**Kick-off: low-profile shelf-carrying warehouse robot**

Our customer runs goods-to-person picking halls. It owns its fleet and pays for every repair. It needs a driverless vehicle that goes under a storage shelf, lifts it, carries it to a picker and brings it back. We plan 1,000 a year at a works cost of about €9,000 each.

**The shelves exist.** They are 1 m square and weigh up to 600 kg loaded, with the centre of mass up to 1 m above the floor. Their underside is 280 mm high, and there is 900 mm clear between the legs. The feet must rise at least 25 mm, within 3 s. In narrow aisles the shelf must keep its heading while the vehicle turns. A quarter turn of the shelf may take 2.5 s.

**Size and mass.** At most 820 mm wide, turning on the spot within a 1.1 m circle, and no more than 190 kg.

**Driving.** At least 1.8 m/s empty and 1.3 m/s loaded, stopping within 2 m. Floors are dry indoor concrete with steps of up to 4 mm at the joints. Position comes from code labels on the floor, and each shelf has a label under its middle.

**Power.** An eight-hour shift, with short top-ups between jobs. The existing 48 V chargers have two contacts 32 mm apart, 148 mm above the floor, and push with up to 200 N.

**People.** They are kept out of the storage field, but technicians do enter it. ISO 3691-4 applies. Expect a hand leaning on the bodywork with 300 N, and kicks of 200 N.

**Upkeep.** One technician with hand tools must be able to change the battery, or a worn drive tyre, without stripping the vehicle.

Processes and suppliers are open.

# The design

**What 600 kg under a 280 mm ceiling asks for**

I aim for a 150 kg machine but allow 170 kg in the loads, so the floor carries (600 + 170) × 9.81 = 7.55 kN. The lift raises the shelf and about 35 kg of its own moving parts, which is 6.2 kN. For a hard stop I design the deck for 1.3 kN sideways, or 600 kg at just over 2.1 m/s².

The pads stand 251 mm high when lowered, 29 mm below the shelf. A stroke of 60 mm then lifts the feet 31 mm.

**Keeping the middle empty**

One camera must see the floor and another the underside of the shelf, so they sit back to back on the centre line. That rules out a single central screw.

A scissor lift leaves the middle free, but it starts nearly flat. With its arms at 10° it needs 6.2 / tan 10° = 35 kN. Four screw jacks would need four nuts and a drive to keep them in step, which works against the cost target.

I choose bell cranks with two equal arms of 65 mm. They turn a level pull into an equal lift, so the pull stays near 6.2 kN. One crank of 31 mm radius pulls the front torque tube, and two tie rods pass half of that pull to the rear tube. Four links raise the lift frame.

The crank can turn right round without meeting a stop, so a missed limit switch breaks nothing. A 750 W servo drives it through a 120:1 reducer. The driver limits the motor to 2.55 N m: 2.55 × 120 × 0.9 = 275 N m, or 8.9 kN at the crank pin at mid-stroke. There it stays inside the reducer's 300 N m and 9 kN, the latter by so little that the assumed efficiency of 0.9 must be checked, and with it the reducer's rating for a pull 31.5 mm in front of its flange, but a jam near either end of the stroke would pull harder. Towards both ends the driver lowers that limit as the crank gains leverage, to 1.0 N m with the deck lowered and 0.48 N m with it raised, which keeps the pull under 8.9 kN. The load alone takes about 0.31 N m at the top, so a lift with 600 kg must show that friction leaves enough. At the hardest point of the stroke, after bush friction, I count on 7.1 kN rated.

Two 25 mm guide posts take the sideways push. Raised, each sees 650 N × 66 mm / 1,534 mm³ = 28 MPa.

**Grip that grows with the shelf**

Two driven wheels, one on each side at mid-length, let the machine spin on the spot. Four casters carry the rest. On a rigid chassis, a dip could leave a drive wheel hanging.

Sprung drive wheels fail the other way. Springs set for the 2.95 kN that the wheels should bear under load would lift an empty machine, which weighs only 1.67 kN.

So each drive wheel shares a rocker with a rear caster, with the pivot midway between them. The front casters share a pivoting beam. The chassis stands on three points, and the drive wheels share whatever load the rocker pivots carry. The rockers swing 2.4° each way, which is 6.7 mm at the wheel. Rubber buffers take the second half of each wheel's downward swing.

**Drives beside the lift well**

An in-line drive would put a 145 mm motor behind an 86 mm reducer. Starting from the rocker, 280 mm out, it would end 49 mm from the centre line, in the middle of the lift. I lay the motors lengthwise on 15:1 right-angle reducers. The motors stop 195 mm out, 8 mm clear of the lift well's side plates.

At 3,000 rpm the 200 mm wheels give 2.1 m/s. A loaded stop at 1 m/s² needs 770 N, or 39 N m per wheel. The drive gives 33 N m rated and 80 N m peak.

**Turning the shelf against the robot**

A bought slewing ring with 150 outer teeth carries the deck and leaves a 270 mm opening for the camera. A 22-tooth pinion and a 30:1 reducer bring a 400 W servo to 1.27 × 204.5 × 0.85 = 220 N m. The shelf's inertia is about 600 × (1² + 1²) / 12 = 100 kg m², so it accelerates at 2.2 rad/s².

The deck carries no electrics. A sensor on the lift frame finds zero from a steel screw head under it, so no slip ring is needed.

The deck is 9.5 mm aluminium. In steel it would weigh about 17 kg more and use up the mass allowance.

**Plate, bar and a few moulds**

The cost target and 1,000 a year point to laser-cut steel. Base, ribs, rockers and levers are cut from plate. The chassis, rockers, beam and lever sets are welded, and most critical seats are bored or reamed afterwards, because welding moves them. The rocker's are bored before, as they lie far from its weld. Pins and shafts are turned, and most are ground. Their bushes and ball joints run dry and need no greasing.

The covers and fascias are moulded ABS, since they need ribs, screw seats and tabs that formed sheet would have to get from glued pieces. Motors, reducers, ring, casters, battery and safety devices are bought.

**Power, leads and stopping**

The 48 V, 30 Ah battery sits between the rear casters. Drivers, boards and converter stand on a ring-shaped aluminium tray 170 mm above the floor. Lids cover both drivers and both boards, because the gap round the deck is open. Wheel leads have slack for the rockers, and the turntable's leads have a free bend for the lift.

A safety controller reads the front laser scanner, both bumpers and both stop buttons. It orders a braked stop, watches it, then removes torque and opens two contactors in series.

**Building and mending it**

Buffers and linkage go into the welded chassis first, followed by lift drive, rockers, beam, lift frame and ring. Tray, battery and bodywork come next, then the deck, and the two covers last.

For a battery change the rear cover, the power board's lid, rear fascia, charge socket and strap come off, and the pack's leads are unplugged at the power board. The 14 kg pack is raised 14 mm and drawn out rearward, under the lowered deck. For a new tyre, six M8 screws free the rim. Its 116 mm bore passes over the 114 mm hub cap.

**Check against the brief**

- **Payload 600 kg:** lift force met by calculation at the hardest point, with 7.1 kN of lift against 6.2 kN. Friction near the top and a proof load are still to be tested, and tipping stays open, as told below.
- **Fit and lift:** met, at 251 mm high under 280 mm, and 31 mm under the feet for the 25 mm asked.
- **Lift time:** met by calculation, 60 mm at 30 mm/s or about 2 s of the 3 s allowed.
- **Shelf heading and quarter turn:** the quarter turn is met by calculation, 1.57 / 1.54 + 1.54 / 2.2 = 1.7 s of the 2.5 s allowed. How well the deck holds the heading while the vehicle turns is to be tested.
- **Width and turning circle:** met, 732 mm and 976 mm over the bumpers, within 820 mm and 1,100 mm. Between the shelf's legs (900 − 732) / 2 = 84 mm stay free on each side.
- **Mass:** to be weighed. The pieces add up to about 172 kg, inside 190 kg but above the 150 kg I aimed for, and just above the 170 kg in the loads.
- **Speed:** met, 2.1 m/s empty and 1.5 m/s loaded, where 1.8 and 1.3 m/s are asked.
- **Stopping:** to be tested. Empty, braking takes 2.1² / (2 × 1.4) = 1.6 m, which leaves 0.2 s for reaction.
- **4 mm steps:** missed at a creep. The 65 mm casters should take 5 mm from 0.5 m/s but only 2 mm at a creep; both are to be tested. For 4 mm the wheels would have to be 65 × 4 / 2 = 130 mm, too big to swivel beside the battery. Can the customer grind its joints down to 2 mm?
- **Eight-hour shift:** to be tested. 1.44 kWh allows 180 W on average, and the electronics can take 110 W of it, so the top-ups matter. The energy that a job takes, and the charging time it calls for, have to be worked out.
- **Charger:** contact positions met, 32 mm apart and 148 mm up as on the chargers. The 200 N push is to be tested.
- **Floor and shelf labels:** provided for by the two cameras. Reading at speed is to be tested.
- **Hand and kick:** to be tested on first mouldings.
- **Battery and tyre change:** met in the layout, with hand tools and, for the tyre, a jack.
- **ISO 3691-4:** to be assessed.
- **Cost:** not costed. Parts, moulds and assembly have to be priced against the €9,000 before release. Plate parts, a single lift motor and a single scanner serve it.

Some weak spots remain. The rocker pivots are the rear tipping line, so a loaded start forward at 1 m/s² allows the load's centre only about 0.1 m behind the middle, and a loaded reversing stop, were it not barred, would tip it the same way. A load sensor on the caster beam must keep the vehicle from driving off with too little weight in front for the load it has lifted; the limit has to be worked out, and the lift motor's current tested as the scale for that load. The scanner looks forward only, and the 14 mm bumpers protect only at a creep. The safety controller therefore bars reversing unless the lower limit sensor shows the deck down and the upper one is clear, and then holds it to 0.05 m/s. There 0.1 s of reaction takes 5 mm and braking at 1.4 m/s² another 1 mm; the reaction has to be tested. A lower sensor stuck on can't free reversing with the deck fully raised, but both signals come through the left driver, and the ISO 3691-4 assessment has to cover that path. Nothing guards the gap under the raised deck, so lifting must stay where people are kept out. Technicians still get there, so the covers need a pressure-sensitive strip round the deck that stops the lift; its stopping travel has to be tested.

The model that follows has neither the load sensor nor the strip yet. They, the costing and the customer's answer on the joints hold up its release.

design.py (build123d, millimetres) builds the pieces and their assembly, and ends with product, the parts list, where each made piece names the folder of its shop programs. Its other words: bodies: what moves as one, the first standing still; joins: how the copies of a body hold; joints: a tree, each at 0 in the pose drawn; stops: copies that meet at the end of a range; loops: pins that close a linkage; couples: gears, screws, belts and cables; rolls: how it runs on the floor; order: each copy with the way it comes from, and how far; show: about six seconds of the product at work; along: threaded on before the wire is fixed; bends: pressed aside as the other moves; carries: the load of its use; yearly: how many are made in a year; spec: the ratings, loads, sizes and flows of such a product; drives: what moves each axis; tools: tool points with their payload; unit: two parts of one bought reducer or screw; harnesses: wires and cables with their ends, holds and runs, cut to length. Part 1 of 4:

FILE: design.py
"""Low-profile lifting warehouse AGV: two driven wheels on rockers, a crank lift and a geared turntable. The front is at -x."""
import functools
import math

from build123d import *


# Stock plate
T1, T2, T3, T4, T5, T8, T10, T13, T16, T19 = 1.21, 1.9, 3.04, 3.42, 4.76, 7.94, 9.53, 12.7, 15.88, 19.05
CLEAR = {3: 3.4, 4: 4.5, 5: 5.5, 6: 6.6, 8: 9, 10: 11}  # ISO 273 clearance holes
PITCH = {3: 0.5, 4: 0.7, 5: 0.8, 6: 1, 8: 1.25, 10: 1.5}
SINK = 2.24  # ISO 10642 head over its thread
COUNTERBORE = (14, 9)  # for ISO 4762 M8
LEAD_IN = 0.5
SIDES = (-1, 1)  # left, right
UP = (Align.CENTER, Align.CENTER, Align.MIN)
DOWN = (Align.CENTER, Align.CENTER, Align.MAX)


def polar(radius, angle, centre=(0, 0)):
    return centre[0] + radius * math.cos(math.radians(angle)), centre[1] + radius * math.sin(math.radians(angle))


def circle_of(radius, count, start=0, centre=(0, 0)):
    return [polar(radius, start + 360 * k / count, centre) for k in range(count)]


def corners(half_x, half_y, centre=(0, 0)):
    return [(centre[0] + i * half_x, centre[1] + j * half_y) for i in SIDES for j in SIDES]


def both_sides(*points):
    return [(x, s * y) for x, y in points for s in SIDES]


def facing(origin, way):
    """A place whose z points level along way, with y up."""
    return Location(Plane(origin, x_dir=Vector(0, 0, 1).cross(Vector(way)), z_dir=way))


# Body
BODY_R, BODY_Y, CORNER_R = 475, 353, 70  # plan at the covers' lower edge
DRAFT = 1
SLOPE = math.tan(math.radians(DRAFT))
COVER_Z, COVER_TOP, COVER_WALL, COVER_GAP = 62, 249, 3.5, 8
CROWN = [(385, COVER_TOP), (440, 246), (490, 217)]  # radius and height of the top's creases
CREASE_R, TOP_LINE_R = 6, 403
LIP, LIP_H = 1.2, 6
OPENING_R = 350
ARCH_R, ARCH_TOP, FLARE_R, FLARE_OUT = 130, 226, 147, 5
BROW_Y, BROW_Z = 88, 240
COVER_SCREWS, COVER_SEAT_Z, COVER_SEAT_T = both_sides((-328, 226), (328, 199)), 237, 3
COVER_RIBS, COVER_RIB_T, RIB_DRAFT = (7, 22, 39, 54), 2.5, 0.5  # degrees to each side of the centre line
COLLAR_Z, COLLAR_T, RIB_KNEES = 237, 2.4, [(432, 234), (460, 214)]  # the collar stiffens the deck's opening
ARCH_FORKS, FORK_DEPTH, FORK_PLAY = (92, 108), 8, 0.2  # forked ribs hold each arm of a cover to a skirt's horn
RAIL_X, RAIL_L, RAIL_WALL, RAIL_GRIP, RAIL_BOND = 218, 140, 2.5, 12, 20
FASCIA_Z, FASCIA_TOP, FASCIA_X, FASCIA_WALL = 45, 189, 292, 3.5
REAR_OPENING_X = 335
TAB_Y, TAB_TOP = 80, 234
SEAM = 0.6
SLOT_TOP, SLOT_FLOOR, SLOT_SIDE_FLOOR = 184, 138, 148  # scanner slot
SCANNER_HEAD_R, SCANNER_PLAY = 34, 2
SLOT_BACK = [(-419, SCANNER_HEAD_R + SCANNER_PLAY + 1), (-301, 349)]
FRONT_POCKET = dict(angle=39, floor=447, y=(168, 370), z=(73, 132))  # runs round the corner, and ends level with the scanner slot
REAR_POCKET = dict(angle=21, floor=446, y=(105, 235), z=(95, 155))
FRONT_BUTTON_Z, REAR_BUTTON_Z = 103, 125
STOP_AT, BUTTONS_AT = 0, (-40, -70, -100)  # along the front right pocket; both stop buttons stay 8 inside the bumpers
STOP_HOLE, BUTTON_HOLE = 22.5, 16.5  # IEC 60947-5-1 holes at the next stock drills
LIGHT_ANGLE, LIGHT_Z, LIGHT_L, LIGHT_H = 33, 58, 170, 11
LIGHT_BOARD, LIGHT_BOARD_R, LIGHT_SCREW_Y, LIGHT_PLUG_X = (140, 16), 458, 40, 61
FRONT_TABS, REAR_TABS = both_sides((-356, 105), (-342, 175)), both_sides((398, 164), (377, 212))
TRIM_R, TRIM_WALL, TRIM_Y, TRIM_DEPTH, TRIM_FOOT_Z = 109, 3, 355, 53, 16
TRIM_SCREW, TRIM_HOLE, TRIM_EAR, TRIM_EAR_T = (145, 54), 4.8, (50, 14), 2.5
HORN_R, HORN_X = 138, 62  # each side skirt rises behind the arch trim
TONGUE_T, TONGUE_Z = 3.3, (130, 233)  # the trim's tongue lies behind the arms of both covers
BUMPER_X, BUMPER_Z, BUMPER_H, BUMPER_D, BUMPER_END_R = 128, 32, 24, 14, 5
CARRIER = [(0, -4.5), (3, -6), (3, 6), (0, 4.5)]  # dovetail under the bumper
CARRIER_X, CARRIER_SCREW_X = 118, 124  # the carrier's last screw shows beyond the bumper's end
CARRIER_ANGLES, BUMPER_LEAD = (-38, -19, 0, 19, 38), (-10.5, 40.5)

# Deck
DECK_R, DECK_TOP, DECK_ANGLE, DECK_EDGE = 344, 245, -3, 1
DECK_Z = DECK_TOP - T10
PAD_R, PAD_T, PAD_GAP, PAD_SEAM, PAD_NOTCH_R = (213, 337), 6, 11, -18, 226
DECK_HOLE_R, PAD_HOLE = 250, 13
DECK_HOLES = circle_of(DECK_HOLE_R, 8)  # M8, for fixtures
DISC_R, DISC_LINE_R, DISC_SCREWS = 207, 157, corners(116, 138)
PLATE_WINDOW, PLATE_X = (53, 100), 136
WELL_R, WELL_FOOT_R, WELL_DEPTH, WELL_WALL, WELL_SEAT_R = 66, 48, 30, 2.5, 78
ZERO_R, ZERO_ANGLE = 220, 66  # a flush steel screw head, which clears the pinion
ZERO_TARGET = polar(ZERO_R, ZERO_ANGLE)

# Chassis
BASE_Z, BASE_INSET = 25, 5
FLOOR = BASE_Z + T8
RIM_T, RIM_H = 4, 20
WHEEL_CUT = (100, 300)
CAMERA_HOLE_R, CASTER_WELL_R = 48, 68
RIB_Y, RIB_END, RIB_TOP = 174, 250, 80
CROSS_X, CROSS_Y, CROSS_TOP = (-291, 85, 202), 296, 54
EARTH_AT, EARTH_SLOT_X, EARTH_SLOT, EARTH_W, EARTH_T = (118, 0), 150, (26, 30), 25, 3  # the static discharge strap
SKIRT_END, SKIRT_TOP = 289, 72
FASCIA_STOP, FASCIA_STOP_ANGLES = (24, 24), (13, 18)  # back each fascia's lower edge against a kick; the battery passes between the rear pair

# Wheels
WHEEL_R, WHEEL_W, WHEEL_Y, RIM_R = 100, 50, 304, 92  # WHEEL_Y: the inner face
WHEEL_SCREWS, CAP_SCREWS, CAP_R = circle_of(70, 6), circle_of(38, 3), 57
RIM_POCKET_R, RIM_WEB, RIM_FACE = 85, 30, 48  # from the inner face
HUB_Y, HUB_R, HUB_FLANGE, HUB_SPIGOT_R, HUB_H, HUB_SCREWS = 318, 80, 16, 58, 34, circle_of(28, 6, 30)
HUB_WEB, CAP_THREAD = 12, 11
TREAD_GROOVES, TREAD_GROOVE_W, TREAD_GROOVE_R = (8, 36), 6, 90  # key the tread sideways
TREAD_PEG_D, TREAD_PEG_L = 6, 3  # key it against the torque
TREAD_PEGS = [Plane((x, y, WHEEL_W / 2), z_dir=(x, y, 0)) for x, y in circle_of(RIM_R, 18)]

# Suspension
# With 600 kg centred 1 m high the drive wheels bear 2950 N of 7550, and 2420 N in a stop of 1.4 m/s2, which needs a friction of 0.44.
# The pivots are also the rear tipping line: that load stays down to 2.1 m/s2, or to 149 behind the centre in a start of 0.5 m/s2.
PIVOT_X, PIVOT_Z, BEAM_X = 160, 90, -353
ROCKER_SWING, BEAM_SWING = 2.4, 3  # each drive wheel follows a bump or dip of 10
BUFFER_D, BUFFER_H, BUFFER_STUD, BUFFER_GAP = 25, 20, 8, 5
ROCKER_BUFFER, BEAM_BUFFER = (-75, 287), (-326, RIB_Y + T13 / 2)
ROCKER_TOE, ROCKER_HEEL = -90, 300
BEAM_STOP_X, BEAM_EAR_X, BEAM_EAR_Y = (-358, -342), (-356, -316), 191  # the beam's ears meet the long ribs, 1.7 times as far out as its casters
ROCKER_Y, ROCKER_HEAD, REDUCER_PILOT = 280, 56, 90
REDUCER_SCREWS = corners(44, 44)
MOTOR_X, MOTOR_Y = -120, 235
REAR_CASTER, FRONT_CASTER = (320, 210), (-368, 108)
CASTER_H, CASTER_R, CASTER_TRAIL = 90, 32.5, 22  # for warehouse floors: with the load, steps of 2 at a creep and of 5 from 0.5 m/s
CASTER_PLATE, CASTER_PLATE_T, CASTER_SCREWS, CASTER_PAD = (64, 92), 8, corners(22.5, 36.5), (70, 96)
RIB_LOW = CASTER_H - BUFFER_GAP - BUFFER_H
BEAM_STOP_Z = CASTER_H - (RIB_Y + T13) * math.tan(math.radians(BEAM_SWING))
SEAT_W, SEAT_HEAD_R, SEAT_SHOULDER, SEAT_SCREW_X, SEAT_THREAD = 60, 21, 26, 20, 16
BUSH_OD, BUSH_FLANGE, BUSH_BEND, BUSH_CHAMFER = 23, 1.5, 1.5, 1.5  # the chamfer of a seat clears the bend under the flange
PIVOT_D, PIVOT_COLLAR_D, PIVOT_COLLAR, PIVOT_SEAT, PIVOT_FLOAT = 30, 34, 20, 20.5, 0.1  # a jolt of 5.6 kN puts 21 MPa on a pivot's bush
SEAT_BACK = PIVOT_FLOAT + BUSH_FLANGE + T19  # from the shaft's shoulder
NOSE_R = 6
PIVOTS = [*(facing((PIVOT_X, s * ROCKER_Y, PIVOT_Z), (0, s, 0)) for s in SIDES), facing((BEAM_X + T19 / 2, 0, PIVOT_Z), (-1, 0, 0))]
SEATS = [pivot * seat for pivot in PIVOTS for seat in (Pos(0, 0, -PIVOT_COLLAR - SEAT_BACK), Pos(0, 0, PIVOT_SEAT + SEAT_BACK) * Rot(0, 180, 0))]
SEAT_SCREWS = [tuple((seat * Pos(s * SEAT_SCREW_X, 0, T19 / 2)).position)[:2] for seat in SEATS for s in SIDES]
CASTERS = both_sides(REAR_CASTER, FRONT_CASTER)

# Servos: IEC 60072 flanges and DIN 6885 keys
SERVO_750 = dict(flange=80, pilot=70, circle=90, screw=6, shaft=19, key=6, key_proud=2.5, reach=35, length=145)
SERVO_400 = dict(flange=60, pilot=50, circle=70, screw=5, shaft=14, key=5, key_proud=2, reach=30, length=135)

# Lift: its crank can run right round, 2.5 under and 0.7 over the stroke, and meets no stop
STROKE, LEVER, LINK = 60, 65, 60
TUBE_X, TUBE_Z, TUBE_D, TUBE_BORE, TUBE_Y = (-70, 194), 140, 35, 22, 172
LEVER_Y, ARM_Y, LEVER_HUB_R, LEVER_EYE_R, EYE_R = 168, -104, 26, 18, 17  # LEVER_Y, ARM_Y: outer faces
PIN_D, PIN_HEAD_D, PIN_HEAD, PIN_GRIP, PIN_L = 20, 26, 3, 34.1, 37.5
CLIP_GROOVE_D, CLIP_GROOVE = 19, 1.3  # DIN 471
STUB_FLANGE_D, STUB_FLANGE, STUB_L, STUB_SCREWS = 50, 5, 30, circle_of(17, 2)
CRANK_AT, CRANK_R, CRANK_D, CRANK_T, CRANK_PILOT, ROD_L = (-220, 108), 31, 98, 22, 25, 153
CRANK_SCREWS = circle_of(31.5, 6)[1:]
ROD_EYE_R, ROD_BORE, SHIM_T = 26, 31, 1.5
BALL_OD, BALL_D, BALL_W, BALL_RACE_W = 35, 29, 16, 12  # GE20
BALL_SEAT, BALL_DEPTH = BALL_OD - 0.015, 14  # M7, down to a shoulder
BALL_Z = T16 + SHIM_T + BALL_W / 2  # along a rod pin
ROD_PIN_R, ROD_PIN_L, ROD_PIN_THREAD, ROD_WASHER_T = PIN_D / 2 - 0.005, 33, 16, 2  # g6
MOUNT_Y, MOUNT_HALF, MOUNT_PILOT, MOUNT_SCREWS, LIFT_REDUCER_L = -62, 60, 96, corners(46, 46), 105
FOOT_Y, FOOT_SCREWS = (-110, -10), [(CRANK_AT[0] + x, y) for x in (-44, 0, 44) for y in (-97, -24)]
LUG_X, LUG_HALF = 132, 20
GUIDES, POST_D, POST_L, POST_POCKET = [(-135, 85), (135, -85)], 25, 122, 4
COLUMN_D, COLUMN_BORE, COLUMN_DEPTH, GUIDE_BUSH_OD, GUIDE_BUSH_L = 40, 26, 122, 28, 25
COLUMN_FOOT, COLUMN_SCREWS = (72, 13), circle_of(28, 4, 45)
COLUMN_ACCESS = 12  # each column finds its place on its post, and is then screwed down through the frame
COLUMN_SEAT, COLUMN_H = (74, 1), 156  # both seats are faced in one set-up after welding
COLUMN_Z = FLOOR - COLUMN_SEAT[1]
POST_THREAD, TUBE_SEAT = 16, 20
CRANK_GUARD_Y, CRANK_GUARD_L, CRANK_GUARD_H, CRANK_GUARD_SCREW, GUARD_THREAD = -130, 116, 116, 30, 8
LEVER_ANGLE = math.degrees(math.asin(STROKE / 2 / LEVER))
LIFT_PINS = [polar(LEVER, 180 + LEVER_ANGLE, (x, TUBE_Z)) for x in TUBE_X]
TIE_PINS = [polar(LEVER, 270 + LEVER_ANGLE, (x, TUBE_Z)) for x in TUBE_X]
LUG_Z = LIFT_PINS[1][1] + math.sqrt(LINK**2 - (LIFT_PINS[1][0] - LUG_X) ** 2)
LINK_ANGLE = math.degrees(math.atan2(LUG_Z - LIFT_PINS[1][1], LUG_X - LIFT_PINS[1][0]))
LINK_Y = LEVER_Y - T16 - BUSH_FLANGE - 0.1
LIMIT_EARLY = 4  # the edge of a pin's head reaches a sensor this far before each end of the stroke
LIMIT_ANGLE = math.degrees(math.asin((STROKE / 2 - LIMIT_EARLY) / LEVER) + PIN_HEAD_D / 2 / LEVER)
LIMITS = [polar(LEVER, 270 + s * LIMIT_ANGLE, (TUBE_X[1], TUBE_Z)) for s in SIDES]
ROD_SPAN = math.dist(CRANK_AT, TIE_PINS[0])
CRANK_ANGLE = math.degrees(math.atan2(TIE_PINS[0][1] - CRANK_AT[1], TIE_PINS[0][0] - CRANK_AT[0])
                           - math.acos((CRANK_R**2 + ROD_SPAN**2 - ROD_L**2) / (2 * CRANK_R * ROD_SPAN)))  # it lifts through its lower half, where the rod lies level
CRANK_PIN = polar(CRANK_R, CRANK_ANGLE, CRANK_AT)
ROD_ANGLE = math.degrees(math.atan2(TIE_PINS[0][1] - CRANK_PIN[1], TIE_PINS[0][0] - CRANK_PIN[0]))

# Turntable
MODULE, RING_TEETH, PINION_TEETH, BACKLASH = 2.5, 150, 22, 0.1
RING_H, RING_STEP, RING_BORE_R, RACE_R = 30, 3, 135, 160
RING_Z = DECK_Z - RING_H
FRAME_T = 13  # faced from T16 after welding, flat for the ring
FRAME_Z = RING_Z - FRAME_T
FRAME_SIZE, FRAME_HOLE_R, FRAME_EAR, SENSOR_EAR, FRAME_HOLDS = (320, 352), 118, 70, 30, corners(90, 158)
RING_SCREWS, RING_DOWELS, DECK_SCREWS = circle_of(147, 8, 22.5), circle_of(147, 2), circle_of(172, 8, 22.5)
DOWEL_SEAT = 7.97  # pressed
PINION_ANGLE = -69
PINION_AT = polar(MODULE * (RING_TEETH + PINION_TEETH) / 2, PINION_ANGLE)
PINION_Z, PINION_W, PINION_BORE, PINION_HUB, PINION_RECESS, KEY_W, KEY_L = 209, 24, 16, (36, 5), (24, 4.5), 5, 22
KEYWAY_W, KEY_TOP = KEY_W + 0.07, 10.35  # DIN 6885, D10
PINION_GUARD_HALF, PINION_GUARD_LEGS, PINION_GUARD_H, PINION_GUARD_Z, PINION_GUARD_TAB, PINION_GUARD_SCREW = 35, (51, 81), 26, 220, (44, 26), 15
TURN_PILOT, TURN_SCREWS, TURN_DROP, TURN_REDUCER_L = 50, circle_of(35, 4, 45), 38, 93

# Electrics and their carriers
TRAY_Z, STANDOFF_H, BOARD_T, BOARD_HOLE, SPACER_D = 170, 10, 1.6, 3.2, 12
CLINCH_HOLE, STANDOFF_D, ANCHOR_HOLE, TAB_T, LEAD_HOLE, LEAD_BUSH = 5.4, 4.2, 4.8, 2.5, 5, 6
TRAY_TOP = TRAY_Z + T3
TRAY_EDGE = [(-366, 130), (-333, 238), (-290, 238), (-280, 212), (-130, 212), (-40, 298), (120, 298), (135, 336), (312, 336), (380, 228), (422, 130), (226, 130)]
TRAY_OPENING = [(192, 195), (119, 195), (119, 243), (30, 243), (-10, 200), (-100, 200), (-130, 181), (-170, 181), (-200, 165)]
STRAP_X, STRAP_Y = 355, 139  # behind the deck
TRAY_POSTS = both_sides((STRAP_X, STRAP_Y), (-312, 200), (130, 214), (303, 324), (-272, 153))
LIFT_LEAD_SLOT = ((-218, 92), (48, 136))
GROMMETS = [(-325, -140), (352, -200), *both_sides((322, 285))]
DRIVER_AT, DRIVER_SIZE, DRIVER_SCREWS = (225, 285), (120, 96, 28), corners(45, 43)
CONVERTER_AT, CONVERTER_SIZE, CONVERTER_SCREWS, UNIT_FLANGE = (269, 197), (74, 74, 32), both_sides((0, 32)), 3
SAFETY_AT, SAFETY_SIZE, SAFETY_SCREWS, SAFETY_FOOT, SAFETY_THREAD = (-309, 87), (90, 110, 25), corners(35, 35), 5, 8  # hangs under the tray
IO_BOARD, IO_AT = (80, 130), (-308, -25)
POWER_BOARD, POWER_AT = (140, 98), (250, -183)
IO_HOLES, POWER_HOLES, FUSES = corners(35, 60), corners(46, 44), [(45, -22), (35, -22)]  # both plug-in fuses stand outside the deck
IO_HEADERS = {"trunk": ((14, -54.5), 180), "front panel": ((-29.5, 28), 90), "link": ((20, 54.5), 0), "safety": ((-6.5, 54.5), 0)}  # Micro-Fit 3.0, right-angled
POWER_HEADERS = {"trunk": ((-59.5, -31), 90), "rear panel": ((59.5, 2), -90)}
LID_LIP, LID_CORNER, LID_THREAD = 7, 3, 6  # the lids shed what falls through the gap round the deck
IO_LID, IO_LID_POST = (96, 146), 20
# The power lid roofs the power board and the left driver. The screws of both rear lids stand outside the deck, and the lids come out sideways under it.
POWER_LID, POWER_LID_AT, DRIVER_LID, DRIVER_LID_AT = (190, 212), (240, -233), (166, 108), (228, DRIVER_AT[1])
POWER_LID_NOTCHES = [((130, 168), (-184, -110)), ((310, 350), (-355, -315)), ((320, 350), (-207, -191))]  # for the lift frame, the cover's corner and its post
DRIVER_LID_POST, DRIVER_LID_THREAD, LID_RAISE, LID_SHIFT = 45, 10, 9, 15
REAR_LID_Z = TRAY_TOP + UNIT_FLANGE + DRIVER_LID_POST
BOARD_TOP = TRAY_Z + STANDOFF_H + BOARD_T
ZERO_AT = polar(ZERO_R, ZERO_ANGLE + DECK_ANGLE)
SENSOR_L, LIMIT_L, SENSOR_GAP, SENSOR_HOLE = 70, 35, 2, 12.5
BATTERY, BATTERY_X, BATTERY_LIP, STRAP_W = (174, 250, 165), 316, 21, 26
BATTERY_REAR_LIP, BATTERY_RAISE = 16, 14  # with rear cover, fascia, charge socket and strap off, the pack is drawn out rearward under the deck
BATTERY_TOP = FLOOR + T3 + BATTERY[2]
BRIDGE_W, BRIDGE_Y, BRIDGE_FOOT, BRIDGE_TOP, BRIDGE_TONGUE = 50, 60, 86, 173, (150, 16)
BRIDGE_SCREWS, CAMERA_SCREWS, CAMERA_FOOT = corners(15, 78), [(-10, -47), (10, 47)], 3
SCANNER, SCANNER_BODY_H = (80, 80, 95), 49  # its body lies under the slot's floor, and only its head shows
SCANNER_X, SCANNER_Z, STAND_W, STAND_Y, STAND_FOOT, STAND_TOP = -426, 84, 36, 31, 57, (70, 50)
SCANNER_SCREWS, SCANNER_THREAD, STAND_SCREWS = corners(28, 18), 8, corners(10, 49)
CONTROLLER_AT, CONTROLLER, CONTROLLER_SCREWS = (-195, 316), (140, 46, 95), corners(77, 14)
SPEAKER_AT, SPEAKER_SCREWS = (-200, -312), corners(21, 21)
SOCKET_X, SOCKET_Z, SOCKET_MOUTH, SOCKET_BACK, SOCKET_DEPTH, SOCKET_WALL = 434, 148, (122, 58), (96, 36), 34, 3
CONTACT_Y, CONTACT_NUT, SOCKET_SCREW_Y, SOCKET_STAND, SOCKET_NOTCH = 16, 5.2, 37, (100, 28), (56, 36)
SOCKET_WINGS, SOCKET_STAND_SCREWS = (18, 156), both_sides((SOCKET_X + 19, 69))  # beside the funnel, so that socket and stand come off as one

# The nets of each plug, from pin 1
PINS = {plug: nets.split() for plug, nets in {
    "battery": "GND +48V",
    "left supply": "GND +48V_LEFT",
    "right supply": "GND +48V_RIGHT",
    "converter": "+48V_AUX GND +24V_MAIN GND",
    "bms": "CAN_H CAN_L POWER_KEY KEY_RETURN",
    "control": "+24V_DRIVE GND CAN_H CAN_L SAFE_A SAFE_B RUN_A RUN_B",
    "trunk": "+24V GND STOP_A STOP_B CHAIN_A CHAIN_B SAFE_A SAFE_B MAIN RUN_A MIRROR REAR_EDGE_1 REAR_EDGE_2 REAR_LIGHTS RUN_B CAN_H CAN_L GND",
    "safety": "+24V GND CAN_H CAN_L TEST_A TEST_B CHAIN_A CHAIN_B FRONT_EDGE_1 FRONT_EDGE_2 REAR_EDGE_1 REAR_EDGE_2 OSSD_A OSSD_B FIELD_A FIELD_B "
              "RESTART MIRROR RUN_A SAFE_A SAFE_B MAIN GND RUN_B",
    "link": "+24V GND CAN_H CAN_L",
    "front panel": "TEST_A STOP_A TEST_B STOP_B +24V RESTART +24V BUTTON_1 +24V BUTTON_2 +24V FRONT_LIGHTS +24V FRONT_LIGHTS",
    "rear panel": "STOP_A CHAIN_A STOP_B CHAIN_B POWER_KEY KEY_RETURN +24V REAR_LIGHTS +24V REAR_LIGHTS",
    "front bumper": "FRONT_EDGE_1 FRONT_EDGE_2",
    "rear bumper": "REAR_EDGE_1 REAR_EDGE_2",
    "scanner": "+24V GND OSSD_A OSSD_B FIELD_A FIELD_B",
    "speaker": "+24V GND VOICE",
    "light": "+24V LIGHT",
    "motor": "U V W FRAME BRAKE+ BRAKE-",
    "encoder": "+5V GND DATA+ DATA- SCREEN",
}.items()}


# ---------------------------------------------------------------- features

def holes(points, diameter, depth=200, on=Plane.XY.offset(100)):
    """Holes down from a face; through a plate if no face is named."""
    with Locations(on), Locations(*points):
        Cylinder(diameter / 2, depth, align=DOWN, mode=Mode.SUBTRACT)


def tapped(points, size, depth, on):
    """Blind threads, with the tap drill three pitches deeper."""
    holes(points, size, depth, on)
    holes(points, round(size - PITCH[size] + 0.01, 1), depth + 3 * PITCH[size], on)


def countersunk(points, size, on, depth=40):
    holes(points, CLEAR[size], depth, on)
    with Locations(on), Locations(*points):
        Cone(size / 2, SINK * size / 2, (SINK - 1) * size / 2, align=DOWN, mode=Mode.SUBTRACT)


def seats(points, diameter, thickness, lead_in=LEAD_IN, depth=200):
    """Reamed or bored holes in a plate, with a lead-in at the top."""
    holes(points, diameter, depth, top(thickness))
    with Locations(top(thickness)), Locations(*points):
        Cone(diameter / 2, diameter / 2 + lead_in, lead_in, align=DOWN, mode=Mode.SUBTRACT)


def top(z):
    return Plane.XY.offset(z)


def underside(z=0):
    """A face that looks down; its y runs against the piece's."""
    return Plane((0, 0, z), x_dir=(1, 0, 0), z_dir=(0, 0, -1))


def flipped(points):
    return [(x, -y) for x, y in points]


def outline(points, on=Plane.XY, radius=0):
    with BuildSketch(on) as sketch:
        with BuildLine():
            Polyline(*points, close=True)
        make_face()
        if radius:
            fillet(sketch.vertices(), radius)
    return sketch.sketch


def turned(profile, mode=Mode.ADD):
    """A profile of (radius, z) revolved about z."""
    revolve(outline(profile, Plane.XZ), Axis.Z, mode=mode)


def mirrored(half):
    """A closed outline from its half at +y."""
    return [*half, *((x, -y) for x, y in reversed(half) if y)]


def block(x, y, z, mode=Mode.ADD):
    with Locations((sum(x) / 2, sum(y) / 2, sum(z) / 2)):
        Box(abs(x[1] - x[0]), abs(y[1] - y[0]), abs(z[1] - z[0]), mode=mode)


# ---------------------------------------------------------------- skin

def plan(inset, z):
    """The body's outline: a circle between two flat flanks."""
    with BuildSketch(top(z)) as sketch:
        Circle(BODY_R - inset)
        Rectangle(2 * BODY_R + 100, 2 * (BODY_Y - inset), mode=Mode.INTERSECT)
        fillet([v for v in sketch.vertices() if abs(v.Y) > 1], CORNER_R - inset)
    return sketch.sketch


@functools.cache
def walls(inset):
    """The front half of the drafted walls."""
    with BuildPart() as part:
        extrude(plan(inset - (COVER_Z - BASE_Z) * SLOPE, BASE_Z), COVER_TOP, taper=DRAFT)
        split(bisect_by=Plane.YZ.offset(20), keep=Keep.BOTTOM)
    return part.part


@functools.cache
def crown(inset):
    with BuildPart() as part:
        with BuildSketch(Plane.XZ) as profile:
            Polygon((0, 0), (CROWN[-1][0], 0), *((r, z - inset) for r, z in reversed(CROWN)), (0, COVER_TOP - inset), align=None)
            fillet([v for v in profile.vertices() if 1 < v.X < BODY_R], 40 - inset)
        revolve(axis=Axis.Z)
    return part.part


@functools.cache
def skin(inset):
    with BuildPart() as part:
        add(walls(inset))
        add(crown(inset), mode=Mode.INTERSECT)
        upright = [f for f in part.faces() if 0.01 < f.normal_at().Z < 0.03]
        fillet([e for f in upright for e in f.edges() if e.bounding_box().min.Z > FASCIA_TOP], CREASE_R - inset)
    return part.part


def arch(radius, y):
    """A half round over the wheel on legs that spread by the draft."""
    with BuildSketch(Plane.XZ.offset(-y)) as sketch:
        x, z = polar(radius, DRAFT, (0, WHEEL_R))
        with BuildLine():
            ThreePointArc((-x, z), (0, WHEEL_R + radius), (x, z))
            Polyline((x, z), (x + (z - FASCIA_Z) * SLOPE, FASCIA_Z), (-x - (z - FASCIA_Z) * SLOPE, FASCIA_Z), (-x, z))
        make_face()
    return sketch.sketch


def flares(inset):
    with BuildPart() as part:
        for s in SIDES:
            loft([arch(FLARE_R + 20 - inset / 2, s * (BODY_Y - 9 - inset)), arch(FLARE_R - 4 - inset / 2, s * (BODY_Y + 7 - inset))], ruled=True)
        add(walls(inset - FLARE_OUT), mode=Mode.INTERSECT)
        split(bisect_by=top(COVER_TOP - inset - 0.5), keep=Keep.BOTTOM)
    return part.part


def brow(inset):
    """The raised lip over the scanner."""
    with BuildPart() as part:
        turned([(430, 200), (BODY_R + 5, 200), (BODY_R + 5, BROW_Z - 1 - inset), (430, CROWN[1][1] - 1 - inset)])
        flank = [(BROW_Y + 40 - inset, 205), (BROW_Y - 10 - inset, 255)]
        extrude(outline([*flank, *((-y, z) for y, z in reversed(flank))], Plane.YZ), 500, dir=(-1, 0, 0), mode=Mode.INTERSECT)
        add(walls(inset), mode=Mode.INTERSECT)
    return part.part


@functools.cache
def cover_body(inset, front):
    with BuildPart() as part:
        add(skin(inset))
        if not inset:
            extrude(plan(-LIP, COVER_Z), LIP_H, taper=8)
            split(bisect_by=Plane.YZ.offset(20), keep=Keep.BOTTOM)
        add(flares(inset))
        if front:
            add(brow(inset))
        block((-600, 10), (-500, 500), (COVER_Z - inset, 300), Mode.INTERSECT)
    return part.part


def fascia_room(front, gap):
    """The opening that a cover leaves for its fascia, less a gap."""
    end = -(FASCIA_X if front else REAR_OPENING_X) - gap
    with BuildPart() as part:
        with BuildSketch(Plane.XZ) as side:
            Polygon((-520, FASCIA_Z), (end, FASCIA_Z), (end - 4, FASCIA_TOP - gap), (-520, FASCIA_TOP - gap), align=None)
            fillet(side.vertices().group_by(Axis.Y)[-1].sort_by(Axis.X)[-1], 4 - gap)
        extrude(amount=400, both=True)
        if front:
            tab = [(TAB_Y + 2 - gap, FASCIA_TOP - 20), (TAB_Y - 2 - gap, TAB_TOP - gap)]
            extrude(outline([*tab, *((-y, z) for y, z in reversed(tab))], Plane.YZ.offset(-520), 4 - gap), 90, dir=(1, 0, 0))
    return part.part


@functools.cache
def cover_openings(front):
    with BuildPart() as part:
        extrude(arch(ARCH_R, 0), 400, both=True)
        split(bisect_by=top(ARCH_TOP), keep=Keep.BOTTOM)
        edge = COVER_GAP / 2
        extrude(outline([(-edge - 1, 200), (30, 200), (30, 260), (-edge, 260)], Plane.XZ), 400, both=True)
        turned([(0, DECK_Z), (OPENING_R + 0.3, DECK_Z), (OPENING_R - 0.2, 260), (0, 260)])
        add(fascia_room(front, 0))
    return part.part


def cover_screws(front):
    return [(-abs(x), y) for x, y in COVER_SCREWS if (x < 0) == front]


def cover_bosses(front):
    with BuildPart() as part:
        with Locations(top(COVER_SEAT_Z)), Locations(*cover_screws(front)):
            Cone(9.5, 10, 9, align=UP)
    return part.part


def cover_screw_wells(front):
    with BuildPart() as part:
        with Locations(top(COVER_SEAT_Z)), Locations(*cover_screws(front)):
            Cylinder(CLEAR[6] / 2, COVER_SEAT_T, align=UP)
            with Locations((0, 0, COVER_SEAT_T)):
                Cone(6.5, 7, 12, align=UP)
    return part.part


def inner_wall(outside, z):
    return outside - COVER_WALL - (z - COVER_Z) * SLOPE


def cover_collar():
    with BuildPart() as part:
        turned([(OPENING_R - 2, COLLAR_Z), (OPENING_R + COLLAR_T, COLLAR_Z), (OPENING_R + COLLAR_T + 0.2, COVER_TOP - 1), (OPENING_R - 2, COVER_TOP - 1)])
        split(bisect_by=Plane((-ARCH_FORKS[0], 0, COLLAR_Z), z_dir=(1, 0, -SLOPE)), keep=Keep.BOTTOM)
    return part.part


def rib(points, place):
    """A drafted rib from its outline (outward, z)."""
    flank = [(COVER_RIB_T / 2 + (z - COVER_TOP + COVER_WALL) * math.tan(math.radians(RIB_DRAFT)), z) for z in (170, 270)]
    with BuildPart() as part:
        extrude(outline(points, Plane.XZ), COVER_RIB_T, both=True)
        extrude(outline([*flank, *((-y, z) for y, z in reversed(flank))], Plane.YZ), 500, both=True, mode=Mode.INTERSECT)
    return place * part.part


def fork(back, face, edge):
    """A rib's lower end, which reaches down behind a face and over its top edge."""
    return [(back + 1, edge - FORK_DEPTH), (face - 2, edge - FORK_DEPTH), (face - FORK_PLAY - 0.1, edge - FORK_DEPTH / 2), (face - FORK_PLAY, edge), (face + 20, edge)]


def cover_ribs(front):
    """The roof's ribs stand on the fascia's top edge, and reach behind it where it stands free."""
    ribs, (knee_r, knee_z) = [], RIB_KNEES[1]
    for angle in COVER_RIBS:
        on_tab = front and polar(BODY_R, angle)[1] < TAB_Y
        edge = (TAB_TOP if on_tab else FASCIA_TOP) - SEAM
        foot = [(knee_r + 1, edge), (BODY_R + 10, edge)] if front and not on_tab else fork(knee_r, inner_wall(BODY_R, edge), edge)
        knees = RIB_KNEES if edge < knee_z else RIB_KNEES[:1]
        ribs += [rib([(OPENING_R + 1, 260), (OPENING_R + 1, COLLAR_Z + 0.5), *knees, *foot, (foot[-1][0], 260)], Rot(0, 0, 180 + s * angle)) for s in SIDES]
    for x in ARCH_FORKS:
        near = x - COVER_RIB_T / 2
        back, edge = math.sqrt((OPENING_R + 0.6) ** 2 - near**2), WHEEL_R + math.sqrt(HORN_R**2 - near**2)
        foot = fork(back, BODY_Y - BASE_INSET - T5, edge)
        ribs += [rib([(back, 260), *foot, (foot[-1][0], 260)], Pos(-x, 0) * Rot(0, 0, 90 * s)) for s in SIDES]
    with BuildPart() as part:
        add(ribs)
        add(cover_body(COVER_WALL / 2, front), mode=Mode.INTERSECT)
    return part.part


def cover(front):
    with BuildPart() as part:
        add(cover_body(0, front))
        add(cover_body(COVER_WALL, front), mode=Mode.SUBTRACT)
        add(cover_collar())
        add(cover_openings(front), mode=Mode.SUBTRACT)
        add(cover_ribs(front))
        add(cover_bosses(front))
        add(cover_screw_wells(front), mode=Mode.SUBTRACT)
        turned([(TOP_LINE_R - 0.3, COVER_TOP), (TOP_LINE_R, COVER_TOP - 1.6), (TOP_LINE_R + 8, COVER_TOP)], Mode.SUBTRACT)
    return part.part


def make_front_cover():
    return cover(True)


def make_rear_cover():
    return cover(False)


def rail_section():
    """Outward from the skirt's outer face, and up from its top edge. The groove has room for the skirt's coat."""
    low, high = (inner_wall(BASE_INSET, SKIRT_TOP + z) - 0.1 for z in (3 - RAIL_GRIP, RAIL_BOND))
    jaw = -T5 - 0.1
    return [(low, 3 - RAIL_GRIP), (high, RAIL_BOND), (high - RAIL_WALL, RAIL_BOND), (high - RAIL_WALL, RAIL_WALL), (jaw - RAIL_WALL, RAIL_WALL),
            (jaw - RAIL_WALL, -RAIL_GRIP), (jaw - 1.5, -RAIL_GRIP), (jaw, 5 - RAIL_GRIP), (jaw, 0), (0.1, 0), (0.1, 6 - RAIL_GRIP), (0.6, 3 - RAIL_GRIP)]


def make_cover_rail():
    """Bonded inside a cover's flank; its groove sits on the side skirt"""
    with BuildPart() as part:
        extrude(outline(rail_section(), Plane.YZ), RAIL_L / 2, both=True)
    return part.part


def scanner_slot(grow):
    """The wedge that the scanner looks through, from flank to flank."""
    def section(x, rise, drop):
        half = [(170, SLOT_FLOOR + rise - grow), (280, SLOT_SIDE_FLOOR + rise - grow), (400, SLOT_SIDE_FLOOR + rise - grow), (400, SLOT_TOP - drop + grow)]
        return outline([*half, *((-y, z) for y, z in reversed(half))], Plane.YZ.offset(x))
    (x0, y0), (x1, y1) = SLOT_BACK
    with BuildPart() as part:
        loft([section(-480, 0, 0), section(-280, 6, 4)], ruled=True)
        back = [(x0 + grow, y0), (x1 + (x1 - x0) / 10 + grow, y1 + (y1 - y0) / 10), (-500, y1 + (y1 - y0) / 10)]
        extrude(outline(mirrored(back)), 300, dir=(0, 0, 1), mode=Mode.INTERSECT)
    return part.part


def pocket_floor(pocket, side, along=0, z=0):
    """A place on a pocket's flat floor: z points out of the fascia, y up."""
    out = Vector(*polar(1, 180 - side * pocket["angle"]))
    across = Vector(0, 0, 1).cross(out)
    return Plane(out * pocket["floor"] - across * side * along + Vector(0, 0, z), x_dir=across, z_dir=out)


def pockets(pocket, grow):
    (y0, y1), (z0, z1) = pocket["y"], pocket["z"]
    with BuildPart() as part:
        with BuildSketch(Plane.YZ.offset(-BODY_R)):
            with Locations(((y0 + y1) / 2, (z0 + z1) / 2)):
                RectangleRounded(y1 - y0 + 2 * grow, z1 - z0 + 2 * grow, 7 + grow)
        extrude(amount=BODY_R + SLOT_BACK[1][0] + grow, taper=DRAFT)
        split(bisect_by=pocket_floor(pocket, 1).offset(-grow))
        add(part.part.mirror(Plane.XZ))
    return part.part


@functools.cache
def fascia_body(inset, front):
    with BuildPart() as part:
        add(walls(inset))
        add(pockets(FRONT_POCKET if front else REAR_POCKET, inset), mode=Mode.SUBTRACT)
        if front:
            add(scanner_slot(inset), mode=Mode.SUBTRACT)
    return part.part


def fascia_extent(front):
    with BuildPart() as part:
        add(fascia_room(front, SEAM))
        if not front:
            block((-520, -FASCIA_X), (-400, 400), (FASCIA_Z, COVER_Z - SEAM))  # the band under the rear cover's corners
    return part.part


def fascia_windows(front):
    half = math.degrees(math.asin(LIGHT_L / 2 / BODY_R))
    y0, y1 = polar(BODY_R - FASCIA_WALL, LIGHT_ANGLE - half)[1] - 1, polar(BODY_R, LIGHT_ANGLE + half)[1] + 0.5
    with BuildPart() as part:
        for s in SIDES:
            block((-500, -300), (s * y0, s * y1), (LIGHT_Z - LIGHT_H / 2 - 0.3, LIGHT_Z + LIGHT_H / 2 + 0.3))
        if front:
            window = SCANNER_HEAD_R + SCANNER_PLAY
            flank = [(SCANNER_X - window, window), (-400, window + 0.7)]
            extrude(outline(mirrored(flank), top(SLOT_FLOOR - 10)), SLOT_TOP - SLOT_FLOOR + 7, dir=(0, 0, 1))
        else:
            with Locations((-BODY_R, 0, SOCKET_Z)):
                Box(40, SOCKET_MOUTH[0] + 2, SOCKET_MOUTH[1] + 2)
    return part.part


def fascia_screws(front):
    return [(-abs(x), y) for x, y in (FRONT_TABS if front else REAR_TABS)]


def fascia_tabs(front):
    """Tabs that lie on the tray"""
    with BuildPart() as part:
        for x, y in fascia_screws(front):
            for along, width, drop in ((6, 12, 0), (-15, 16, 0), (-83, 30, 1)):
                with BuildSketch(Plane.YZ.offset(x + along)):
                    with Locations((y, TRAY_TOP - drop)):
                        Rectangle(width, TAB_T + drop - 0.012 * along, align=(Align.CENTER, Align.MIN))
            loft(ruled=True)
        add(fascia_body(FASCIA_WALL / 2, front), mode=Mode.INTERSECT)
    return part.part


def button_holes(front):
    """Place and diameter of each hole for a button."""
    if front:
        return [(pocket_floor(FRONT_POCKET, 1, at, FRONT_BUTTON_Z), STOP_HOLE if at == STOP_AT else BUTTON_HOLE) for at in (STOP_AT, *BUTTONS_AT)]
    return [(pocket_floor(REAR_POCKET, s, 0, REAR_BUTTON_Z), d) for s, d in zip(SIDES, (STOP_HOLE, BUTTON_HOLE))]


def fascia(front, drilled=True):
    with BuildPart() as part:
        add(fascia_body(0, front))
        add(fascia_extent(front), mode=Mode.INTERSECT)
        add(fascia_body(FASCIA_WALL, front), mode=Mode.SUBTRACT)
        add(fascia_windows(front), mode=Mode.SUBTRACT)
        add(fascia_tabs(front))
        if drilled:
            holes(fascia_screws(front), CLEAR[4], TAB_T + 2, top(TRAY_TOP + TAB_T + 1))
            for place, diameter in button_holes(front):
                holes([(0, 0)], diameter, FASCIA_WALL + 2, place.offset(1))
    return part.part


def make_front_fascia():
    return fascia(True)


def make_rear_fascia():
    return fascia(False)


def make_light_lens():
    """A curved channel with a flange behind the fascia. z points outward from the light board's face."""
    def shell(inset):
        with Locations((0, 0, -LIGHT_BOARD_R)):
            return Cylinder(BODY_R - inset, 40, rotation=(90, 0, 0), mode=Mode.PRIVATE)
    with BuildPart() as part:
        with BuildPart():
            with BuildSketch():
                RectangleRounded(LIGHT_L, LIGHT_H + 0.4, 3)
            extrude(amount=20, taper=DRAFT)
            add(shell(0), mode=Mode.INTERSECT)
        with BuildPart():
            with BuildSketch():
                RectangleRounded(LIGHT_L + 8, LIGHT_H + 7, 3)
            extrude(amount=20)
            add(shell(FASCIA_WALL + 0.1), mode=Mode.INTERSECT)
        add(shell(FASCIA_WALL + 2), mode=Mode.SUBTRACT)
        with BuildPart(mode=Mode.SUBTRACT):
            with BuildSketch():
                RectangleRounded(LIGHT_L - 4, LIGHT_H - 3.4, 1)
            extrude(amount=20, taper=DRAFT)
            add(shell(2), mode=Mode.INTERSECT)
        with BuildPart():
            with Locations(*circle_of(LIGHT_SCREW_Y, 2)):
                Cone(3, 3.4, 20, align=UP)
                with Locations((0, 0, 9)):
                    Cone(3, 4.6, 2, align=UP)
                with Locations((0, 0, 11)):
                    Cone(4.6, 4.8, 5, align=UP)
            add(shell(1), mode=Mode.INTERSECT)
        with Locations(*circle_of(LIGHT_SCREW_Y, 2)):
            Cone(1.25, 1.15, 10, align=UP, mode=Mode.SUBTRACT)
    return part.part


def trim_foot():
    """What is open below the ring."""
    foot = TRIM_FOOT_Z - WHEEL_R
    with BuildPart() as part:
        extrude(outline([(foot, 1), (foot + 1, -60), (-150, -60), (-150, 1)], Plane.YZ), 150, both=True)
    return part.part


def make_arch_trim():
    """The ring round the wheel and its mudguard. z points outward from the face, the origin is on the axle."""
    lip = TRIM_Y - (BODY_Y - BASE_INSET)
    screws = [(s * TRIM_SCREW[0], TRIM_SCREW[1] - WHEEL_R) for s in SIDES]
    with BuildPart() as part:
        for inset, mode in ((0, Mode.ADD), (TRIM_WALL, Mode.SUBTRACT)):
            with BuildSketch(top(-lip)):
                Circle(ARCH_R - SEAM - inset)
                with Locations((0, ARCH_TOP - WHEEL_R - SEAM - inset)):
                    Rectangle(200, 50, align=(Align.CENTER, Align.MIN), mode=Mode.SUBTRACT)
            extrude(amount=lip - inset, taper=DRAFT, mode=mode)
        turned([(0, -1), (TRIM_R + TRIM_WALL + 1, -1), (TRIM_R + 2.5, -TRIM_DEPTH), (0, -TRIM_DEPTH)])
        with BuildSketch(top(-lip)):
            with Locations(*((x - s * (TRIM_EAR[0] - TRIM_EAR[1]) / 2, y) for s, (x, y) in zip(SIDES, screws))):
                SlotOverall(*TRIM_EAR)
            Circle(ARCH_R - 2, mode=Mode.SUBTRACT)
        extrude(amount=TRIM_EAR_T)
        with BuildSketch(top(-lip)):
            Circle(HORN_R)
            with Locations((0, TONGUE_Z[0] - WHEEL_R)):
                Rectangle(2 * HORN_R, TONGUE_Z[1] - TONGUE_Z[0], align=(Align.CENTER, Align.MIN), mode=Mode.INTERSECT)
            with BuildSketch(mode=Mode.SUBTRACT):
                Circle(ARCH_R - 2)
                with Locations((0, ARCH_TOP - WHEEL_R - 2)):
                    Rectangle(200, 50, align=(Align.CENTER, Align.MIN), mode=Mode.SUBTRACT)
        extrude(amount=TONGUE_T, taper=DRAFT)
        turned([(0, 0), (TRIM_R + 2.5, 0), (TRIM_R + 1, -2), (TRIM_R, -TRIM_DEPTH), (0, -TRIM_DEPTH)], Mode.SUBTRACT)
        add(trim_foot(), mode=Mode.SUBTRACT)
        holes(screws, TRIM_HOLE)
    return part.part


CORNER_ANGLE = math.degrees(math.asin((BODY_Y - CORNER_R) / (BODY_R - CORNER_R)))
CORNER_AT = polar(BODY_R - CORNER_R, CORNER_ANGLE)
RIM_INSET = BASE_INSET - RIM_T


def round_the_end(section, inset, start=CARRIER_X):
    """Sweeps a section (outward, up) round the +x end, from flank to flank."""
    y, corner = BODY_Y - inset, polar(BODY_R - inset, CORNER_ANGLE)
    with BuildLine() as path:
        Line((start, y), (CORNER_AT[0], y))
        RadiusArc((CORNER_AT[0], y), corner, CORNER_R - inset)
        RadiusArc(corner, (corner[0], -corner[1]), BODY_R - inset)
        RadiusArc((corner[0], -corner[1]), (CORNER_AT[0], -y), CORNER_R - inset)
        Line((CORNER_AT[0], -y), (start, -y))
    sweep(Plane((start, y, 0), x_dir=(0, 1, 0), z_dir=(1, 0, 0)) * section, path.wire())


def on_rim(angle, z, out=0):
    return Plane((*polar(BODY_R - RIM_INSET + out, angle), z), z_dir=(*polar(1, angle), 0))


def carrier_screws(out=0):
    flanks = [Plane((CARRIER_SCREW_X, s * (BODY_Y - RIM_INSET + out), BUMPER_Z), z_dir=(0, s, 0)) for s in SIDES]
    return [*flanks, *(on_rim(angle, BUMPER_Z, out) for angle in CARRIER_ANGLES)]


def make_rim_bar():
    with BuildPart() as part:
        round_the_end(outline([(0, BASE_Z), (RIM_T, BASE_Z), (RIM_T, BASE_Z + RIM_H), (0, BASE_Z + RIM_H)]), BASE_INSET)
        for place in carrier_screws(1):
            holes([(0, 0)], 3, RIM_T + 2, place)
        holes([(0, 0)], LEAD_HOLE, RIM_T + 2, on_rim(*BUMPER_LEAD, 1))
    return part.part


def make_bumper_carrier():
    with BuildPart() as part:
        round_the_end(outline([(u, BUMPER_Z + v) for u, v in CARRIER]), RIM_INSET)
        for place in carrier_screws(CARRIER[1][0]):
            countersunk([(0, 0)], 3, place, 5)
    return part.part


def bumper_section():
    half = BUMPER_H / 2
    with BuildSketch() as sketch:
        with Locations((0, BUMPER_Z)):
            Rectangle(BUMPER_D, BUMPER_H, align=(Align.MIN, Align.CENTER))
        fillet(sketch.vertices().group_by(Axis.X)[-1], half - 1)
        with Locations((0, BUMPER_Z)):
            Polygon(*CARRIER, align=None, mode=Mode.SUBTRACT)
    return sketch.sketch


def make_bumper_edge():
    with BuildPart() as part:
        round_the_end(bumper_section(), RIM_INSET, BUMPER_X)
        slot = Vector(BUMPER_X, BODY_Y - RIM_INSET, BUMPER_Z)
        ends = part.edges().filter_by_position(Axis.X, BUMPER_X - 0.1, BUMPER_X + 0.1)
        fillet([e for e in ends if math.hypot(abs(e.center().Y) - slot.Y, e.center().Z - slot.Z) > BUMPER_H / 2 - 1], BUMPER_END_R)
        with Locations(on_rim(*BUMPER_LEAD, 1)):
            Cylinder(LEAD_HOLE / 2 - 0.2, LEAD_BUSH + 1, align=DOWN)  # the lead's moulded bush passes the rim bar
    return part.part


# ---------------------------------------------------------------- deck

def make_deck():
    with BuildPart() as part:
        Cylinder(DECK_R, T10, align=UP)
        chamfer(part.edges().sort_by(Axis.Z)[-1], DECK_EDGE)
        holes([(0, 0)], 2 * (WELL_R + 2))
        holes([(0, 0)], 2 * WELL_SEAT_R, WELL_WALL, top(T10))
        countersunk(DECK_SCREWS, 8, top(T10))
        holes(DECK_HOLES, 8)
        holes([ZERO_TARGET], 6)
        countersunk(flipped([ZERO_TARGET]), 6, underside(), 1)
        holes(DISC_SCREWS, 4)
    return part.part


def make_deck_pad():
    with BuildPart() as part:
        with BuildSketch():
            Circle(PAD_R[1])
            Circle(PAD_R[0], mode=Mode.SUBTRACT)
            with BuildSketch(mode=Mode.SUBTRACT):
                Circle(PAD_NOTCH_R)
                Polygon((0, 0), polar(DECK_R, 2 * PAD_SEAM), polar(DECK_R, -PAD_SEAM), align=None, mode=Mode.INTERSECT)
            with Locations(Rot(0, 0, PAD_SEAM) * Pos(PAD_GAP / 2, PAD_GAP / 2)):
                Rectangle(DECK_R, DECK_R, align=Align.MIN, mode=Mode.INTERSECT)
        extrude(amount=PAD_T)
        holes(DECK_HOLES[:2], PAD_HOLE)
    return part.part


def make_inner_disc():
    with BuildPart() as part:
        with BuildSketch():
            Circle(DISC_R)
            Circle(WELL_R + WELL_WALL + 0.3, mode=Mode.SUBTRACT)
            with Locations((PLATE_X, 0)):
                RectangleRounded(*PLATE_WINDOW, 3, mode=Mode.SUBTRACT)  # window for the type plate
        extrude(amount=T4)
        with BuildSketch(top(T4)):
            Circle(DISC_LINE_R + 0.3)
            Circle(DISC_LINE_R - 0.3, mode=Mode.SUBTRACT)
        extrude(amount=-0.3, mode=Mode.SUBTRACT)
        countersunk(DISC_SCREWS, 4, top(T4))
    return part.part


WELL_LEAN = (WELL_R - WELL_FOOT_R) / WELL_DEPTH

WELL_OUTSIDE = [(WELL_FOOT_R + WELL_WALL, T4 - WELL_DEPTH), (WELL_R + WELL_WALL - WELL_LEAN * (T4 + WELL_WALL), -WELL_WALL), (WELL_SEAT_R - 0.3, -WELL_WALL)]
WELL_INSIDE = [(WELL_SEAT_R - 0.4, 0), (WELL_R + WELL_WALL, 0), (WELL_R + WELL_WALL - 0.1, T4), (WELL_R, T4), (WELL_FOOT_R, T4 - WELL_DEPTH)]


def make_camera_well():
    """A funnel whose flange lies between deck and inner disc."""
    with BuildPart() as part:
        turned(WELL_OUTSIDE + WELL_INSIDE)
    return part.part


# ---------------------------------------------------------------- wheels

RIM_OUTER = [(RIM_POCKET_R + 2, WHEEL_W), (RIM_POCKET_R, RIM_FACE)]
RIM_INNER = [(RIM_POCKET_R + 1, 0), (RIM_POCKET_R, 1), (RIM_POCKET_R, RIM_WEB), (HUB_SPIGOT_R + 1, RIM_WEB), (HUB_SPIGOT_R, RIM_WEB + 1)]


def tread_keys(mode):
    for z in TREAD_GROOVES:
        turned([(TREAD_GROOVE_R, z), (RIM_R + 1, z), (RIM_R + 1, z + TREAD_GROOVE_W), (TREAD_GROOVE_R, z + TREAD_GROOVE_W)], mode)
    with Locations(*(place.offset(-TREAD_PEG_L) for place in TREAD_PEGS)):
        Cylinder(TREAD_PEG_D / 2, TREAD_PEG_L + 1, align=UP, mode=mode)
        Cone(0, TREAD_PEG_D / 2, 0.3 * TREAD_PEG_D, align=DOWN, mode=mode)


def make_wheel_rim():
    with BuildPart() as part:
        turned([(RIM_R, 0), (RIM_R, WHEEL_W), *RIM_OUTER, (HUB_SPIGOT_R, RIM_FACE), *reversed(RIM_INNER)])
        holes(WHEEL_SCREWS, CLEAR[8])
        holes(WHEEL_SCREWS, *COUNTERBORE, top(RIM_FACE))
        tread_keys(Mode.SUBTRACT)
    return part.part


def make_tyre():
    with BuildPart() as part:
        Cylinder(WHEEL_R, WHEEL_W, align=UP)
        fillet(part.edges().filter_by(GeomType.CIRCLE), 5)
        holes([(0, 0)], 2 * RIM_R)
        tread_keys(Mode.ADD)
    return part.part


HUB_PILOT = (36, 5)
HUB_PROFILE = [(HUB_SPIGOT_R - 1.04, HUB_H), (HUB_SPIGOT_R - 0.04, HUB_H - 1), (HUB_SPIGOT_R - 0.04, HUB_FLANGE), (HUB_R - 1, HUB_FLANGE), (HUB_R, HUB_FLANGE - 1)]


def make_wheel_hub():
    with BuildPart() as part:
        turned([(0, HUB_H), *HUB_PROFILE, (HUB_R, 0), (0, 0)])
        holes([(0, 0)], HUB_PILOT[0])
        Cone(HUB_PILOT[0] / 2 + 1, HUB_PILOT[0] / 2, 1, align=UP, mode=Mode.SUBTRACT)
        holes(HUB_SCREWS, CLEAR[8])
        holes(HUB_SCREWS, COUNTERBORE[0], HUB_H - HUB_WEB, top(HUB_H))
        holes(WHEEL_SCREWS, 8)
        tapped(CAP_SCREWS, 4, CAP_THREAD, top(HUB_H))
    return part.part


def make_hub_cap():
    with BuildPart() as part:
        Cylinder(CAP_R, T4, align=UP)
        countersunk(CAP_SCREWS, 4, top(T4))
    return part.part


# ---------------------------------------------------------------- chassis

def make_base_plate():
    with BuildPart() as part:
        with BuildSketch():
            add(plan(BASE_INSET, 0))
            with Locations(*both_sides((0, WHEEL_CUT[1] + 50))):
                RectangleRounded(2 * WHEEL_CUT[0], 100, 4, mode=Mode.SUBTRACT)
        extrude(amount=T8)
        holes([(0, 0)], 2 * CAMERA_HOLE_R)
        holes(CASTERS, 2 * CASTER_WELL_R)
        holes(GUIDES, *COLUMN_SEAT, top(T8))
        holes([SPEAKER_AT, *circle_of(16, 6, 0, SPEAKER_AT)], 8)
        with BuildSketch():
            with Locations((BATTERY_X, 0)):
                RectangleRounded(BATTERY[0] - 36, BATTERY[1] - 50, 20)
            with Locations((EARTH_SLOT_X, EARTH_AT[1])):
                RectangleRounded(*EARTH_SLOT, 4)
        extrude(amount=T8, mode=Mode.SUBTRACT)
        countersunk(flipped(SEAT_SCREWS + FOOT_SCREWS), 8, underside())
        countersunk(flipped(TRAY_POSTS), 6, underside())
        for size, points in BASE_THREADS.items():
            holes(points, size)
    return part.part


def about(centre, points):
    return [(centre[0] + x, centre[1] + y) for x, y in points]


COLUMN_HOLES = [p for at in GUIDES for p in about(at, COLUMN_SCREWS)]
BASE_THREADS = {4: about(SPEAKER_AT, SPEAKER_SCREWS) + about((SCANNER_X, 0), STAND_SCREWS) + about(CONTROLLER_AT, CONTROLLER_SCREWS) + BRIDGE_SCREWS,
                6: [*SOCKET_STAND_SCREWS, *COLUMN_HOLES, *both_sides(ROCKER_BUFFER), EARTH_AT]}
RIB_PIVOTS = [(x, TUBE_Z) for x in TUBE_X]
BUFFER_EDGE = Plane((BEAM_BUFFER[0], RIB_LOW, T13 / 2), x_dir=(1, 0, 0), z_dir=(0, 1, 0))


def make_long_rib():
    """A side of the lift well; its two uprights carry the torque tubes, and its front end stops the caster beam."""
    (front, rear), head = TUBE_X, TUBE_Z + 25
    with BuildPart() as part:
        with BuildSketch() as sketch:
            add(outline([(BEAM_STOP_X[0], FLOOR), (RIB_END, FLOOR), (RIB_END, 100), (rear + 25, head), (rear - 25, head), (rear - 60, RIB_TOP),
                         (front + 55, RIB_TOP), (front + 25, head), (front - 25, head), (front - 55, RIB_TOP), (front - 100, RIB_LOW),
                         (BEAM_STOP_X[1], RIB_LOW), (BEAM_STOP_X[1], BEAM_STOP_Z), (BEAM_STOP_X[0], BEAM_STOP_Z)]))
            fillet([v for v in sketch.vertices() if v.Y > FLOOR + 1 and v.X > BEAM_BUFFER[0]], 12)
            fillet([v for v in sketch.vertices() if v.Y > FLOOR + 1 and v.X < BEAM_BUFFER[0]], 2)
            with Locations(*((x, CROSS_TOP + 0.2) for x in CROSS_X)):
                Rectangle(T10 + 0.4, 40, align=(Align.CENTER, Align.MAX), mode=Mode.SUBTRACT)
        extrude(amount=T13)
        holes([(front, 82)], 50)
        seats(RIB_PIVOTS, PIN_D, T13)
        holes([p for pivot in RIB_PIVOTS for p in about(pivot, STUB_SCREWS)], 5)
        holes(LIMITS, 12)
        tapped([(0, 0)], 6, BUFFER_STUD + 2, BUFFER_EDGE)
    return part.part


def make_cross_rib():
    with BuildPart() as part:
        Box(2 * CROSS_Y, CROSS_TOP - FLOOR, T10, align=(Align.CENTER, Align.MIN, Align.MIN))
    return part.part


def make_side_skirt():
    with BuildPart() as part:
        with Locations((0, WHEEL_R)):
            Cylinder(HORN_R, T5, align=UP)
        block((HORN_X, SKIRT_END), (SKIRT_TOP, COVER_TOP), (0, T5), Mode.INTERSECT)
        block((WHEEL_CUT[0], SKIRT_END), (FLOOR, SKIRT_TOP), (0, T5))
        holes([(0, WHEEL_R)], 2 * (TRIM_R + TRIM_WALL + 1.5))
        holes([TRIM_SCREW], 4)
    return part.part


def make_fascia_stop():
    with BuildPart() as part:
        Box(*FASCIA_STOP, T5, align=(Align.CENTER, Align.MIN, Align.MIN))
        fillet(part.edges().filter_by(Axis.Z).group_by(Axis.Y)[-1], 4)
    return part.part


def bent_strip(points, thickness, width, on):
    """A strip bent along a centre line, with inside radii of one thickness."""
    with BuildSketch(on) as section:
        with BuildLine():
            FilletPolyline(*points, radius=1.5 * thickness)
        trace(line_width=thickness)
    extrude(section.sketch, width / 2, both=True)


def hat(inside, foot, height, thickness):
    """Centre line of a hat section that stands on z = 0."""
    y, low, high = inside + thickness / 2, thickness / 2, height - thickness / 2
    return [(-foot, low), (-y, low), (-y, high), (y, high), (y, low), (foot, low)]
